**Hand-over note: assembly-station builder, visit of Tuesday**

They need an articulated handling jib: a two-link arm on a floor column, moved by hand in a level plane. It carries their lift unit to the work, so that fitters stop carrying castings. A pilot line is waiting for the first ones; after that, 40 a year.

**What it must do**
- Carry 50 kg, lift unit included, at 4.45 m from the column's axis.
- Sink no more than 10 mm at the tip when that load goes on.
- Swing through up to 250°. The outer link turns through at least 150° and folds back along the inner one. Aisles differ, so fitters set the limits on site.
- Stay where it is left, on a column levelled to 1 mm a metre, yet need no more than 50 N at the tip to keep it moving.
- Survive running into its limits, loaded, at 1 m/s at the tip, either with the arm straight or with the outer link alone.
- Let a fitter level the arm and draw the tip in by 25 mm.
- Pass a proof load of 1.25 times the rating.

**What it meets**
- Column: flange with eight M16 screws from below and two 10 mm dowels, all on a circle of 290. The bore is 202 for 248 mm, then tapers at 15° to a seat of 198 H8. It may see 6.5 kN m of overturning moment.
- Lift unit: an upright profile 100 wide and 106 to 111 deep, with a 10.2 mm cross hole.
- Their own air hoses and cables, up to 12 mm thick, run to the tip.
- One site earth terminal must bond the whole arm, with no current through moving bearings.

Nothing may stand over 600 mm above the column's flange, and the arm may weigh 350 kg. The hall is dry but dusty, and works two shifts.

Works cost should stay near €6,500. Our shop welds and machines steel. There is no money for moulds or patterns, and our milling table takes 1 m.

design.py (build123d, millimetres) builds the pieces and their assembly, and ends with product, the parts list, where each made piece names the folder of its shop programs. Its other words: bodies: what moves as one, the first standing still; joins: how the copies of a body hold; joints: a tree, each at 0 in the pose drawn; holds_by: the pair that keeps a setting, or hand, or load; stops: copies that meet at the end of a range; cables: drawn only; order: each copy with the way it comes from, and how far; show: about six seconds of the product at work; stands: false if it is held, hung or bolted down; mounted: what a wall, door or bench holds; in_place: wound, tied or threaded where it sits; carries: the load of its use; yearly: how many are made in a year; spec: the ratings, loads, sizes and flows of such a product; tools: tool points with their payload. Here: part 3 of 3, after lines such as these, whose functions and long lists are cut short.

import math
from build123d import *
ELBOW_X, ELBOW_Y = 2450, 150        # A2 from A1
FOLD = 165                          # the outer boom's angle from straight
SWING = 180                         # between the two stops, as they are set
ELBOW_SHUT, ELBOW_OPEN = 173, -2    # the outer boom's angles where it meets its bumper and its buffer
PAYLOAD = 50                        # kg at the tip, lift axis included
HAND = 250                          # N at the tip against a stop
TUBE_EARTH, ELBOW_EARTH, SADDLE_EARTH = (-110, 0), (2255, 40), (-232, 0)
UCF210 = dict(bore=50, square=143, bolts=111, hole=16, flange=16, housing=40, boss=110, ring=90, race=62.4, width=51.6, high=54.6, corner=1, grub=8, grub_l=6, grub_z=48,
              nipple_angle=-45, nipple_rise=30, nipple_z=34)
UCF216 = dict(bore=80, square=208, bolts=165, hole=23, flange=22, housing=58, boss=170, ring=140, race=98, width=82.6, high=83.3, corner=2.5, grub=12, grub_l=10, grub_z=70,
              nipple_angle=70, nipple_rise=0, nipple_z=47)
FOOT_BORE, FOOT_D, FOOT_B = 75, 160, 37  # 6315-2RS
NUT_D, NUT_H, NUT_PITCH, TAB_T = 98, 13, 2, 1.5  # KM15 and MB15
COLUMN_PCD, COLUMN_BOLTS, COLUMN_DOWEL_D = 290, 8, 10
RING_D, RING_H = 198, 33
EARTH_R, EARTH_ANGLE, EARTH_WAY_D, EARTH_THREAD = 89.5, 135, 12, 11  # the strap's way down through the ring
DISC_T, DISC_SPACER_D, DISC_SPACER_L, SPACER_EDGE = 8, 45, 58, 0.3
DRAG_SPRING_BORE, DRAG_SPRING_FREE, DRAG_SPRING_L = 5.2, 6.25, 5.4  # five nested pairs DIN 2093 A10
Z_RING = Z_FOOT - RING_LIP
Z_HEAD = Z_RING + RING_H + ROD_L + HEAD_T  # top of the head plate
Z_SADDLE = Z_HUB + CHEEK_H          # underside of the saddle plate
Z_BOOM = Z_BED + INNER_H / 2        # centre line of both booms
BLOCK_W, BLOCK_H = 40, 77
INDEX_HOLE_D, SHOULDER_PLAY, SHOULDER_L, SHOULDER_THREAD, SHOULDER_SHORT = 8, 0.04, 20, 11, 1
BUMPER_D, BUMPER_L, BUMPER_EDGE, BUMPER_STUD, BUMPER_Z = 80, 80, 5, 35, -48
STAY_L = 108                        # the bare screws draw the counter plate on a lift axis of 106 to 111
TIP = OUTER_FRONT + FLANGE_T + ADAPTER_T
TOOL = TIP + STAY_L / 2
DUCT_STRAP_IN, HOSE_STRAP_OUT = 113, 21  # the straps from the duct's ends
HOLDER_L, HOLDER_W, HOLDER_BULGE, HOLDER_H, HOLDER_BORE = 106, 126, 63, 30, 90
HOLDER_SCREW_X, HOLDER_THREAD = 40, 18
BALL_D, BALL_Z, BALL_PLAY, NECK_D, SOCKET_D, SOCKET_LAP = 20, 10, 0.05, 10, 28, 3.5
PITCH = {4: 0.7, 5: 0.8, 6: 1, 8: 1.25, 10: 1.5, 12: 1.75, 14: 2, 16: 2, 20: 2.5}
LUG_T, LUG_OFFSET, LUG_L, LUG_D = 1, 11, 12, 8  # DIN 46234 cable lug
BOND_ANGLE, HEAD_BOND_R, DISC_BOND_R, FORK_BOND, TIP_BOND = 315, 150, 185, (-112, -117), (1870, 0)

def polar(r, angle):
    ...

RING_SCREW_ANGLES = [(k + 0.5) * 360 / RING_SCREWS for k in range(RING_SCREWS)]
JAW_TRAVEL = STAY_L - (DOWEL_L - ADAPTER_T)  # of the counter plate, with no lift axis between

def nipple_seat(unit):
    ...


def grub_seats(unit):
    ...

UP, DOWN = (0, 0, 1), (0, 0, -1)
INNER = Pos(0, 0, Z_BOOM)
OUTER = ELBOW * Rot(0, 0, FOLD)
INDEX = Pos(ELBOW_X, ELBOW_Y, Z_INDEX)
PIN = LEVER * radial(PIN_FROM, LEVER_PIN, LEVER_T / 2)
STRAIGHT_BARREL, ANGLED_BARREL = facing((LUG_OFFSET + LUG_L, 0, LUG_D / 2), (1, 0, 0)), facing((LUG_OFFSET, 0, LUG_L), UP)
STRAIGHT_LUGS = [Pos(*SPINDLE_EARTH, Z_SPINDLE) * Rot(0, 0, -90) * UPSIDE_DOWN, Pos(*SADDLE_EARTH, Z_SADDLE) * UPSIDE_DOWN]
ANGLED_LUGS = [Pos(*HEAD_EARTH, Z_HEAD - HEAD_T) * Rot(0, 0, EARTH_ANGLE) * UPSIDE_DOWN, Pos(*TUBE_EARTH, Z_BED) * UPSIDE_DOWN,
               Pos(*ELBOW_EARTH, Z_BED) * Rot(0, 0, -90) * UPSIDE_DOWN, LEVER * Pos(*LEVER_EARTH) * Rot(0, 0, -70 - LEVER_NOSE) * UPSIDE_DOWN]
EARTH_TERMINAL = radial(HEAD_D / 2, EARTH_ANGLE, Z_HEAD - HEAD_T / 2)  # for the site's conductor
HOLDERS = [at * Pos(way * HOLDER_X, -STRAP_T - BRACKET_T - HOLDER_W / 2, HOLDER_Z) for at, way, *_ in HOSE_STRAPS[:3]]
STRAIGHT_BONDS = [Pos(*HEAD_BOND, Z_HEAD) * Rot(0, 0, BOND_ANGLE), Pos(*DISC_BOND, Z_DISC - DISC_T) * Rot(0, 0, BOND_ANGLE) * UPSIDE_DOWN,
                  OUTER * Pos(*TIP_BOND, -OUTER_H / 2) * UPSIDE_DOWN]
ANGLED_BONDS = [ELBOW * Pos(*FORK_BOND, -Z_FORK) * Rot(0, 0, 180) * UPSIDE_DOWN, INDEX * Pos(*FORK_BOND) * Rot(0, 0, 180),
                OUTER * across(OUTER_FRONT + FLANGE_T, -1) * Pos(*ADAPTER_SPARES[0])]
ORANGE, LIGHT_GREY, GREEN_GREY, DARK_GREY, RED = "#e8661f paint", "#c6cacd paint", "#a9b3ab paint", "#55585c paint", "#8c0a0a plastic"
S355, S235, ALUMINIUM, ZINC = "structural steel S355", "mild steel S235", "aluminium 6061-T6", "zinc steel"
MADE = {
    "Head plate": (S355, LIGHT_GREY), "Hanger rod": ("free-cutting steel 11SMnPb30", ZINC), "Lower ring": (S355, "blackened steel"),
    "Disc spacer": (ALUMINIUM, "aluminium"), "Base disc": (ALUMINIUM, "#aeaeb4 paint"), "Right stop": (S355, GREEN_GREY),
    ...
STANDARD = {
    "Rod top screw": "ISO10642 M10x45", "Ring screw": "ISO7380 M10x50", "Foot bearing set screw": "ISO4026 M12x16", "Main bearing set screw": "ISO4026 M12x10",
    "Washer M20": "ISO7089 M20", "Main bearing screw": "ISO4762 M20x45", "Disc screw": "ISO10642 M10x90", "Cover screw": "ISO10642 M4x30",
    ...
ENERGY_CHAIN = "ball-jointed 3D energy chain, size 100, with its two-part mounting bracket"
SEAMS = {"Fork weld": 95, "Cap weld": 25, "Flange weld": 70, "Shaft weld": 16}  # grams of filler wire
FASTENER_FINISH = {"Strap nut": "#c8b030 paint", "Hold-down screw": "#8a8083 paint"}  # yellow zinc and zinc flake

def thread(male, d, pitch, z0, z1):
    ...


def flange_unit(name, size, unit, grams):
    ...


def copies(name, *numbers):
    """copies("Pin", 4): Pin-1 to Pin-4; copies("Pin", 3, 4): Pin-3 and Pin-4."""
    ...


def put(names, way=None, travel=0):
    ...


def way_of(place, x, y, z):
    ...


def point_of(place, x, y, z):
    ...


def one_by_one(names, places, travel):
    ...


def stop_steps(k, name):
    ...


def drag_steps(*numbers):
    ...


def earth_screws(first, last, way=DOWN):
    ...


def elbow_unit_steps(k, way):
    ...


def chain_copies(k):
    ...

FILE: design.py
def duct_steps(k, name, boom, bolt):
    """Duct k and its two hose brackets are screwed to their straps on the bench, then clamped on the boom."""
    out, back, first = way_of(boom, 0, -1, 0), way_of(boom, 0, 1, 0), 4 * k - 3
    nuts = [{"put": copies("Duct nut", n, n + 1), "path": [way_of(boom, 0, -12, 0), way_of(boom, way * (DUCT_STRAP_IN + 20), 0, 0)]} for n, way in ((first, -1), (first + 2, 1))]
    steps = [{"group": name.lower(), "steps": [
                put(f"{name}-1"), put(copies("Carrier strap", first + 1, first + 2), back, 20), put(copies("Duct screw", first, first + 3), back, 30), *nuts,
                put(f"Duct frame-{2 * k - 1}", way_of(boom, -1, 0, 0), 20), put(f"Duct frame-{2 * k}", way_of(boom, 1, 0, 0), 20)]},
             put(f"@{name.lower()}", out, 100), put(copies(bolt, 3, 6), out, 170)]
    for n, carrier, bolts in ((2 * k - 1, first, (1, 2)), (2 * k, first + 3, (7, 8))):
        bench = [put(f"Hose bracket-{n}")]
        if n <= len(HOLDERS):
            links = chain_copies(k) if n % 2 else []
            bench += [put([f"Hose holder-{n}", f"Holder clasp-{n}", *links[:1]], out, 20), put(copies("Holder screw", 2 * n - 1, 2 * n), back, 30),
                      *[put(link, DOWN, BALL_D) for link in links[1:]]]
        steps += [{"group": f"hose station {n}", "steps": [
                      put(f"Carrier strap-{carrier}"), put(copies(bolt, *bolts), out, 170), {"group": f"bracket {n}", "steps": bench}, put(f"@bracket {n}", out, 30),
                      put(copies("Comb screw", 2 * n - 1, 2 * n), back, 40), put(f"Comb-{n}", out, 30),
                      put(copies("Washer M6", 2 * n - 1, 2 * n), out, 20), put(copies("Comb nut", 2 * n - 1, 2 * n), out, 20)]},
                  put(f"@hose station {n}", out, 170)]
    over_the_bolts = [way_of(boom, 0, 24, 0), [0, 0, 300]]
    return steps + [{"put": copies(name, *numbers), "path": over_the_bolts} for name, numbers in (("Strap", (first, first + 3)), ("Strap nut", (8 * k - 7, 8 * k)))]


def earth_strap(body_a, mouth_a, loop, body_b, mouth_b):
    """From one lug's barrel through the points of a slack loop into the other's."""
    return {"d": 6, "finish": "#7fa81e rubber", "through": [
        [body_a, point_of(mouth_a, 0, 0, -5), way_of(mouth_a, 0, 0, 1)], *[[body_a, list(p)] for p in loop], [body_b, point_of(mouth_b, 0, 0, -5), way_of(mouth_b, 0, 0, -1)]]}


def duct_copies(k):
    first = 4 * k - 3
    return [*copies("Duct frame", 2 * k - 1, 2 * k), *copies("Strap nut", 8 * k - 7, 8 * k),
            *[n for name in ("Carrier strap", "Strap", "Duct screw", "Duct nut", "Comb screw", "Washer M6", "Comb nut") for n in copies(name, first, first + 3)],
            *copies("Hose bracket", 2 * k - 1, 2 * k), *copies("Comb", 2 * k - 1, 2 * k), *chain_copies(k)]


ALONG_OUTER, BACK_OUTER = way_of(OUTER, 1, 0, 0), way_of(OUTER, -1, 0, 0)
product = {
    "name": "Articulated handling jib",
    "yearly": 40,
    "pieces": {
        **{name: {"folder": name.lower().replace(" ", "_"), "material": material, "finish": finish} for name, (material, finish) in MADE.items()},
        **{name: {"bought": size, "finish": FASTENER_FINISH.get(name, ZINC)} for name, size in STANDARD.items()},
        **flange_unit("Main bearing", "UCF216", UCF216, (5700, 1500, 1600)),
        **flange_unit("Elbow bearing", "UCF210", UCF210, (1700, 400, 400)),
        "Foot bearing outer ring": {"bought": "deep groove ball bearing 6315-2RS", "material": "bearing steel 100Cr6", "finish": "steel", "grams": 2100},
        "Foot bearing inner ring": {"bought": "deep groove ball bearing 6315-2RS", "material": "bearing steel 100Cr6", "finish": "steel", "grams": 1000},
        "Locknut": {"bought": "locknut DIN 981 KM15", "material": "steel C45", "finish": "steel", "grams": 290, "threads": thread(False, FOOT_BORE, NUT_PITCH, 0, NUT_H)},
        "Tab washer": {"bought": "tab washer DIN 5406 MB15", "material": "steel DC01", "finish": "steel", "grams": 36},
        "Grease nipple": {"bought": "grease nipple DIN 71412 A M6", "material": "free-cutting steel 11SMnPb30", "finish": ZINC, "grams": 3, "threads": thread(True, 6, 1, 0, -5)},
        "Elbow stop screw": {"bought": "shoulder screw ISO 7379 8 x 20, M6", "material": "alloy steel 42CrMo4", "finish": "steel", "grams": 15,
                             "threads": thread(True, 6, PITCH[6], -SHOULDER_L, -SHOULDER_L - SHOULDER_THREAD)},
        "Spring washer": {"bought": "conical spring washer DIN 6796 13 x 29 x 3, free height 3.95", "material": "spring steel", "finish": "blackened steel", "grams": 12},
        "Slot washer": {"bought": "heavy washer DIN 7349 13 x 30 x 6", "material": "steel C45", "finish": ZINC, "grams": 27},
        "Earth washer": {"bought": "ribbed lock washer S6", "material": "spring steel", "finish": ZINC, "grams": 0.3},
        "Lock washer M12": {"bought": "ribbed lock washer VS12", "material": "spring steel", "finish": ZINC, "grams": 1.5},
        "Lock washer M16": {"bought": "ribbed lock washer VS16", "material": "spring steel", "finish": ZINC, "grams": 3},
        **{name: {"bought": "hardened dowel pin ISO 8734 10 m6 x 30", "material": "bearing steel 100Cr6", "finish": "steel", "grams": 18} for name in ("Dowel", "Main bearing dowel")},
        "Drag spring": {"bought": f"disc spring stack DIN 2093 A10, five nested pairs, free length {DRAG_SPRING_FREE}, 600 N at {DRAG_SPRING_L}",
                        "material": "spring steel", "finish": "blackened steel", "grams": 2.2},
        "Fold bumper": {"bought": "cellular polyurethane crane buffer 80 x 80 with stud M12", "material": "foam", "finish": "#d8cf9a plastic", "grams": 400,
                        "threads": thread(True, 12, PITCH[12], 0, -BUMPER_STUD)},
        "Hose holder": {"bought": ENERGY_CHAIN, "material": "PA6-GF30", "finish": "#555557 plastic", "grams": 110, "threads": [
            {"male": False, "d": 6, "pitch": PITCH[6], "from": [x, HOLDER_W / 2, -HOLDER_H / 2], "to": [x, HOLDER_W / 2 - HOLDER_THREAD, -HOLDER_H / 2]}
            for x in (-HOLDER_SCREW_X, HOLDER_SCREW_X)]},  # brass inserts
        "Holder clasp": {"bought": ENERGY_CHAIN, "material": "PA6-GF30", "finish": "#555557 plastic", "grams": 100},
        "Chain link": {"bought": ENERGY_CHAIN, "material": "PA6-GF30", "finish": "#626264 plastic", "grams": 55},
        **{name: {"bought": "MAG filler wire G3Si1, laid as a fillet", "material": S355, "finish": ORANGE, "grams": grams} for name, grams in SEAMS.items()},
        "Main shim": {"bought": "shim ring DIN 988 80 x 100 x 2", "material": "steel DC01", "finish": "steel", "grams": 44},
        "Elbow shim": {"bought": "shim ring DIN 988 50 x 62 x 2", "material": "steel DC01", "finish": "steel", "grams": 16},
        "Cable lug": {"bought": "ring cable lug DIN 46234 6-10", "material": "copper", "finish": "tin", "grams": 4},
        "Angled cable lug": {"bought": "ring cable lug 90 degrees, 10 mm2, M6", "material": "copper", "finish": "tin", "grams": 4},
    },
    "bodies": {
        "base": ["Head plate-1"],
        "inner boom": [
            "Spindle-1", "Sleeve-1", "Main shim-1", "Tab washer-1", "Locknut-1", "Foot bearing inner ring-1", "Main bearing inner ring-1", *copies("Main bearing set screw", 2),
            "Saddle plate-1", "Hub-1", "Front cheek-1", "Rear cheek-1", *copies("Cheek screw", 2),
            "Striker channel-1", "Striker arm-1", "Striker gusset-1", *copies("Striker screw", 2), *copies("Striker nut", 2),
            "Lower clamp plate-1", *copies("Hold-down screw", 6), *copies("Jack screw", 6), "Top clamp plate-1", *copies("Lock washer M16", 8), *copies("Tie bolt", 8),
            "Inner tube-1", *copies("End cap", 2), "Upper fork plate-1", "Lower fork plate-1", *copies("Elbow bearing housing", 2), *copies("Elbow bearing outer ring", 2),
            *copies("Washer M14", 8), *copies("Elbow bearing screw", 8), *copies("Grease nipple", 2, 3),
            "Spacer block-1", *copies("Dowel", 4), "Elbow disc-1", "Washer M12-1", "Block centre screw-1", *copies("Washer M10", 2), *copies("Block end screw", 2),
            "Elbow stop-1", "Buffer-1", *[n for part in ("screw", "washer", "nut") for n in copies(f"Elbow stop {part}", 2)],
            "Bumper pad-1", "Fold bumper-1", "Fork weld-1", *copies("Cap weld", 2),
            *[n for part in ("plug", "spring", "screw") for n in copies(f"Drag {part}", 3, 4)],
            *copies("Cable lug", 2), *copies("Angled cable lug", 2, 3), *copies("Angled cable lug", 5, 6),
            *[f"Earth {part}-{k}" for part in ("washer", "screw") for k in (1, 2, 4, 5, 11, 12)],
            "Inner duct-1", *duct_copies(1), *copies("Inner strap bolt", 8), *copies("Hose holder", 2), *copies("Holder clasp", 2), *copies("Holder screw", 4)],
        "outer boom": [
            "Outer tube-1", "Elbow shaft-1", *copies("Thrust spacer", 2), *copies("Elbow shim", 2), *copies("Elbow bearing inner ring", 2), *copies("Elbow bearing set screw", 4),
            "Stop lever-1", "Lever buffer-1", "Lever cover-1", *copies("Lever cover screw", 2), "Lock washer M12-1", "Lever screw-1", "Stop pin-1",
            "Angled cable lug-4", "Earth washer-6", "Earth screw-6",
            "Cable lug-5", "Angled cable lug-7", *[f"Earth {part}-{k}" for part in ("washer", "screw") for k in (10, 13)],
            "Tip flange-1", "Flange weld-1", *copies("Shaft weld", 2), "Adapter plate-1", "Dowel-5", *copies("Flange screw M10", 6), *copies("Flange screw M8", 4),
            *copies("Stay washer", 6), *copies("Stay screw", 6),
            "Outer duct-1", *duct_copies(2), *copies("Outer strap bolt", 8), "Hose holder-3", "Holder clasp-3", *copies("Holder screw", 5, 6)],
        "clamp jaw": ["Counter plate-1"],
    },

    "joins": [
        # MAG fillet welds, and a bevel weld round the stop pin; the hidden beads are left off
        *[["Saddle plate-1", name, "weld"] for name in ("Hub-1", "Front cheek-1", "Rear cheek-1")],
        *[["Hub-1", name, "weld"] for name in ("Front cheek-1", "Rear cheek-1")],
        ["Striker channel-1", "Striker arm-1", "weld"], ["Striker channel-1", "Striker gusset-1", "weld"], ["Striker arm-1", "Striker gusset-1", "weld"],
        *[["Inner tube-1", name, "weld"] for name in ("End cap-1", "End cap-2", "Upper fork plate-1", "Lower fork plate-1", "Bumper pad-1", "Fork weld-1", *copies("Cap weld", 2))],
        *[["Outer tube-1", name, "weld"] for name in ("Elbow shaft-1", "Tip flange-1", *copies("Thrust spacer", 2), "Flange weld-1", *copies("Shaft weld", 2))],
        ["Stop lever-1", "Stop pin-1", "weld"],
        ["Spindle-1", "Hub-1", "press"],  # shrunk in up to its collar at any angle; a hub at 150 C and a spindle from dry ice give 0.12 of play
        ["Foot bearing outer ring-1", "Lower ring-1", "press"],
        *[[pin, "Spacer block-1", "press"] for pin in copies("Dowel", 4)], ["Dowel-5", "Adapter plate-1", "press"],
        *[[pin, "Head plate-1", "press"] for pin in copies("Main bearing dowel", 2)],
        *[[lower, upper, "snap"] for k in (1, 2) for upper, lower in zip(chain_copies(k), chain_copies(k)[1:])],
        ["Swing buffer-1", "Right stop-1", "press"], ["Swing buffer-2", "Left stop-1", "press"], ["Lever buffer-1", "Stop lever-1", "press"],  # by their heels
        ["Buffer-1", "Elbow stop-1", "glue"],
        *[[frame, "Inner duct-1" if k < 2 else "Outer duct-1", "glue"] for k, frame in enumerate(copies("Duct frame", 4))],
    ],
    "joints": [
        # The two stops bolt into any slots of the disc, and side by side they give 285; the range is that of one setting
        {"name": "swing", "type": "hinge", "on": "base", "moves": "inner boom", "at": [0, 0, Z_HEAD], "axis": [0, 0, 1], "range": [0, SWING],
         "holds_by": ["Drag plug-1", "Sleeve-1"]},
        # The stop block is set on round the disc's ring, anticlockwise, and then ends the opening 11.25 sooner a hole, by 14 holes at most.
        # Folding ends on the bumper at every setting. The range is that of the widest
        {"name": "elbow", "type": "hinge", "on": "inner boom", "moves": "outer boom", "at": [ELBOW_X, ELBOW_Y, Z_BOOM], "axis": [0, 0, 1],
         "range": [ELBOW_OPEN - FOLD, ELBOW_SHUT - FOLD], "holds_by": ["Drag plug-3", "Thrust spacer-1"]},
        # No axis of the arm: the counter plate slides on its six screws until they draw it on the lift axis
        {"name": "tip clamp", "type": "slide", "on": "outer boom", "moves": "clamp jaw", "at": point_of(OUTER, TIP + STAY_L, 0, 0), "axis": ALONG_OUTER,
         "range": [-JAW_TRAVEL, 0], "holds_by": "load"},
    ],
    "stops": [
        {"joint": "swing", "at": 0, "between": ["Striker arm-1", "Swing buffer-1"]},
        {"joint": "swing", "at": SWING, "between": ["Striker arm-1", "Swing buffer-2"]},
        {"joint": "elbow", "at": ELBOW_SHUT - FOLD, "between": ["Outer tube-1", "Fold bumper-1"]},
        {"joint": "elbow", "at": ELBOW_OPEN - FOLD, "between": ["Lever buffer-1", "Buffer-1"]},
        {"joint": "tip clamp", "at": 0, "between": ["Counter plate-1", "Stay washer-1"]},
        {"joint": "tip clamp", "at": -JAW_TRAVEL, "between": ["Counter plate-1", "Dowel-5"]},
    ],
    "tools": [{"on": "Adapter plate-1", "at": point_of(OUTER, TOOL, 0, 0), "payload_kg": PAYLOAD}],
    "carries": [{"on": ["Adapter plate-1"], "newtons": 10 * PAYLOAD}],
    # The arm has no supply, motor, brake, sensor or board; the ducts stay free for the user's lines.
    # Protective earth only: the site's conductor ends at the head plate's rim, and straps of 10 mm2 on bare, flat seats run
    # from the head plate to the spindle, from the saddle to the inner tube, and from the inner tube to the elbow's lever.
    # Short leads of the same kind bond the two discs and the adapter
    "cables": [earth_strap("base", ANGLED_LUGS[0] * ANGLED_BARREL,
                           [*[(*polar(EARTH_R, EARTH_ANGLE), Z_RING + z) for z in (4 * RING_H, 2 * RING_H, RING_H, 0)],
                            *[(*polar(r, a), z) for r, a, z in ((84, 118, 5), (76, 70, 4), (72, 10, 4), (60, -50, 4))]], "inner boom", STRAIGHT_LUGS[0] * STRAIGHT_BARREL),
               earth_strap("inner boom", STRAIGHT_LUGS[1] * STRAIGHT_BARREL, [(TUBE_EARTH[0] - 10, 0, Z_SADDLE - 2)], "inner boom", ANGLED_LUGS[1] * ANGLED_BARREL),
               earth_strap("inner boom", ANGLED_LUGS[2] * ANGLED_BARREL,
                           [point_of(INDEX, *p) for p in ((-195, -115, 10), (-170, -85, -22), (-100, 0, -30), (-40, 45, -45), (5, 40, -55))], "outer boom", ANGLED_LUGS[3] * ANGLED_BARREL),
               earth_strap("base", STRAIGHT_BONDS[0] * STRAIGHT_BARREL,
                           [(*polar(210, BOND_ANGLE), Z_HEAD + LUG_D / 2), (*polar(235, BOND_ANGLE), Z_HEAD + DISC_SPACER_L / 2)], "base", STRAIGHT_BONDS[1] * STRAIGHT_BARREL),
               earth_strap("inner boom", ANGLED_BONDS[0] * ANGLED_BARREL,
                           [point_of(INDEX, FORK_BOND[0] - LUG_OFFSET - 8, FORK_BOND[1], BLOCK_H / 2)], "inner boom", ANGLED_BONDS[1] * ANGLED_BARREL),
               earth_strap("outer boom", STRAIGHT_BONDS[2] * STRAIGHT_BARREL, [point_of(OUTER, 1934, 17, -106)], "outer boom", ANGLED_BONDS[2] * ANGLED_BARREL)],
    # Tie bolts take 80 N m, which the tube's walls bear; hold-down screws 80 N m, which the lower clamp plate bears when it stands on its jack screws;
    # strap nuts and comb nuts 2.5 N m; stay screws 7 N m; stop screws 70 N m,
    # and the long ones, of class 10.9, 120 N m; elbow stop nuts 6 N m; the buffers' cover screws 0.5 N m; the foot bearing's set screws 5 N m; the rest as for class 8.8.
    # Screws without a lock nut or lock washer are set with medium threadlocker; the drag screws have a clamping patch (DIN 267-28), and stay adjustable.
    # The play of the elbow's housings on their screws is its adjustment: the shaft is set plumb to 0.5 mm a metre before they are tightened.
    "order": [
        put("Head plate-1"),
        put(copies("Hanger rod", 4), DOWN, 20), put(copies("Rod top screw", 4), UP, 60),
        put("Angled cable lug-1", DOWN, 30), *earth_screws(3, 3), *one_by_one(["Earth washer-7", "Earth screw-7"], 2 * [EARTH_TERMINAL], 20),
        put(copies("Main bearing dowel", 2), UP, 30), put([f"Main bearing {part}-1" for part in ("housing", "outer ring", "inner ring")], UP, 40),
        put(copies("Washer M20", 4), UP, 50), put(copies("Main bearing screw", 4), UP, 80),
        *one_by_one(["Grease nipple-1"], [nipple_seat(UCF216)], 8),
        put("Cable lug-3", UP, 30), *earth_screws(8, 8, UP),
        put(copies("Disc spacer", 4), UP, 30), put("Base disc-1", UP, 40), put(copies("Disc screw", 4), UP, 110),
        put("Cable lug-4", DOWN, 30), *earth_screws(9, 9),
        *stop_steps(1, "Right stop"), *stop_steps(2, "Left stop"),
        put(copies("Slot washer", 4), DOWN, 20), put(copies("Spring washer", 4), DOWN, 20), put([*copies("Long stop screw", 2), *copies("Stop screw", 2)], DOWN, 45),
        {"group": "saddle", "steps": [
            put("Saddle plate-1"), put("Hub-1", DOWN, 20), put("Front cheek-1", (0, -1, 0), 60), put("Rear cheek-1", (0, 1, 0), 60),
            put("Cheek screw-1", (0, -1, 0), 40), put("Cheek screw-2", (0, 1, 0), 40), put("Spindle-1", DOWN, 130),
            {"group": "striker", "steps": [put("Striker channel-1"), put("Striker arm-1", (1, 0, 0), 20), put("Striker gusset-1", (1, 0, 0), 140)]},
            put("@striker", DOWN, 130), put("Striker screw-1", (0, -1, 0), 40), put("Striker screw-2", (0, 1, 0), 40),
            *[{"put": [f"Striker nut-{k}"], "path": [[0, 25 * way, 0], [0, 0, -90]]} for k, way in ((1, 1), (2, -1))]]},
        put("@saddle", UP, 420), put("Main shim-1", DOWN, 330), put("Sleeve-1", DOWN, 330),
        {"group": "foot", "steps": [
            put("Lower ring-1"), put(["Foot bearing outer ring-1", "Foot bearing inner ring-1"], UP, 50),
            *[put(f"Foot bearing set screw-{k + 1}", (*polar(1, a), 0), 25) for k, a in enumerate(RING_SCREW_ANGLES)]]},
        put("@foot", DOWN, 80), put(copies("Ring screw", 4), DOWN, 70), put("Tab washer-1", DOWN, 30), put("Locknut-1", DOWN, 30),
        *[{"put": [f"Main bearing set screw-{k + 1}"], "path": [way_of(seat, 0, 0, 20), [0, 0, 6], way_of(seat, 0, 0, 260)]} for k, seat in enumerate(grub_seats(UCF216))],
        put("Cable lug-1", DOWN, 30), *earth_screws(1, 1), *drag_steps((1, 130), (2, 130)),
        put("Lower clamp plate-1", UP, 30), put(copies("Jack screw", 6), UP, 30), put(copies("Hold-down screw", 6), UP, 50),
        {"group": "inner weldment", "steps": [
            put("Inner tube-1"), put("End cap-1", (-1, 0, 0), 20), put("End cap-2", (1, 0, 0), 20), put("Upper fork plate-1", UP, 20), put("Lower fork plate-1", DOWN, 20),
            put("Bumper pad-1", (0, 1, 0), 20), *[{"put": [name], "in_place": "poured"} for name in ("Fork weld-1", *copies("Cap weld", 2))]]},
        put("@inner weldment", UP, 60), put("Fold bumper-1", (0, 1, 0), 45), put("Top clamp plate-1", UP, 30), put(copies("Lock washer M16", 8), UP, 20), put(copies("Tie bolt", 8), UP, 260),
        {"group": "outer weldment", "steps": [
            put("Outer tube-1"), put("Elbow shaft-1", UP, 280), put("Tip flange-1", ALONG_OUTER, 20), put("Thrust spacer-1", UP, 110), put("Thrust spacer-2", DOWN, 110),
            *[{"put": [name], "in_place": "poured"} for name in ("Flange weld-1", *copies("Shaft weld", 2))]]},
        put("@outer weldment", (0, 1, 0), 150),
        *elbow_unit_steps(1, UP), *elbow_unit_steps(2, DOWN), *drag_steps((3, 45), (4, 45)),
        {"group": "lever", "steps": [
            put("Stop lever-1"), *one_by_one(["Stop pin-1"], [PIN], 20), put("Lever buffer-1", UP, 30), put("Lever cover-1", UP, 20), put(copies("Lever cover screw", 2), UP, 40)]},
        put("@lever", DOWN, 30), put("Lock washer M12-1", DOWN, 20), put("Lever screw-1", DOWN, 40),
        {"group": "elbow disc", "steps": [
            put("Elbow disc-1"), {"group": "elbow stop", "steps": [put("Elbow stop-1"), put("Buffer-1", UP, 30)]},
            put("@elbow stop", UP, 20), put(copies("Elbow stop screw", 2), UP, 45), put(copies("Elbow stop washer", 2), DOWN, 20), put(copies("Elbow stop nut", 2), DOWN, 20)]},
        {"group": "block", "steps": [put("Spacer block-1"), put(copies("Dowel", 2), UP, 30), put(copies("Dowel", 3, 4), DOWN, 30)]},
        put("@block", DOWN, 30), put("@elbow disc", DOWN, 40), put(["Washer M12-1", *copies("Washer M10", 2)], DOWN, 20),
        put(["Block centre screw-1", *copies("Block end screw", 2)], DOWN, 120),
        *duct_steps(1, "Inner duct", INNER, "Inner strap bolt"), *duct_steps(2, "Outer duct", OUTER, "Outer strap bolt"),
        {"group": "adapter", "steps": [put("Adapter plate-1"), put("Dowel-5", ALONG_OUTER, 30)]},
        put("@adapter", ALONG_OUTER, 20), put([*copies("Flange screw M10", 6), *copies("Flange screw M8", 4)], BACK_OUTER, 35),
        put("Counter plate-1", ALONG_OUTER, 20), put(copies("Stay washer", 6), ALONG_OUTER, 20), put(copies("Stay screw", 6), ALONG_OUTER, 150),
        *[{"put": names, "path": [[0, 0, -65], [-220, 0, 0]]} for names in (["Cable lug-2", "Angled cable lug-2"], *[[f"Earth {part}-{k}" for k in (2, 4)] for part in ("washer", "screw")])],
        put(copies("Angled cable lug", 3, 4), DOWN, 30), *earth_screws(5, 6),
        put("Cable lug-5", DOWN, 30), *earth_screws(10, 10),
        *[{"put": [name], "path": [[0, 0, -30], [-220, 0, 0]]} for name in ("Angled cable lug-5", "Earth washer-11", "Earth screw-11")],
        put("Angled cable lug-6", UP, 30), *earth_screws(12, 12, UP),
        put("Angled cable lug-7", BACK_OUTER, 30), *earth_screws(13, 13, BACK_OUTER),
    ],
    "show": [
        {"move": {"elbow": -100}, "seconds": 1.5},
        {"move": {"swing": 60, "elbow": -FOLD}, "seconds": 1.5},
        {"move": {"swing": 120, "elbow": -70}, "seconds": 1.5},
        {"move": {"swing": 0, "elbow": 0}, "seconds": 2},
    ],
    "stands": False,
    "mounted": ["Head plate-1"],  # on the column's flange; the lower ring bears sideways in the column's bored seat
    "spec": {"grams": 309000,
             "loads": [{"on": "Adapter plate-1", "newtons": 10 * PAYLOAD, "way": [0, 0, -1]},
                       {"joint": "swing", "newton_metres": HAND * (ELBOW_X + TOOL) / 1000}, {"joint": "elbow", "newton_metres": HAND * TOOL / 1000}],
             "mates": [["Head plate-1", f"PCD {COLUMN_PCD}"], ["Head plate-1", "M16"], ["Lower ring-1", f"bore {RING_D} H8"]]},
}
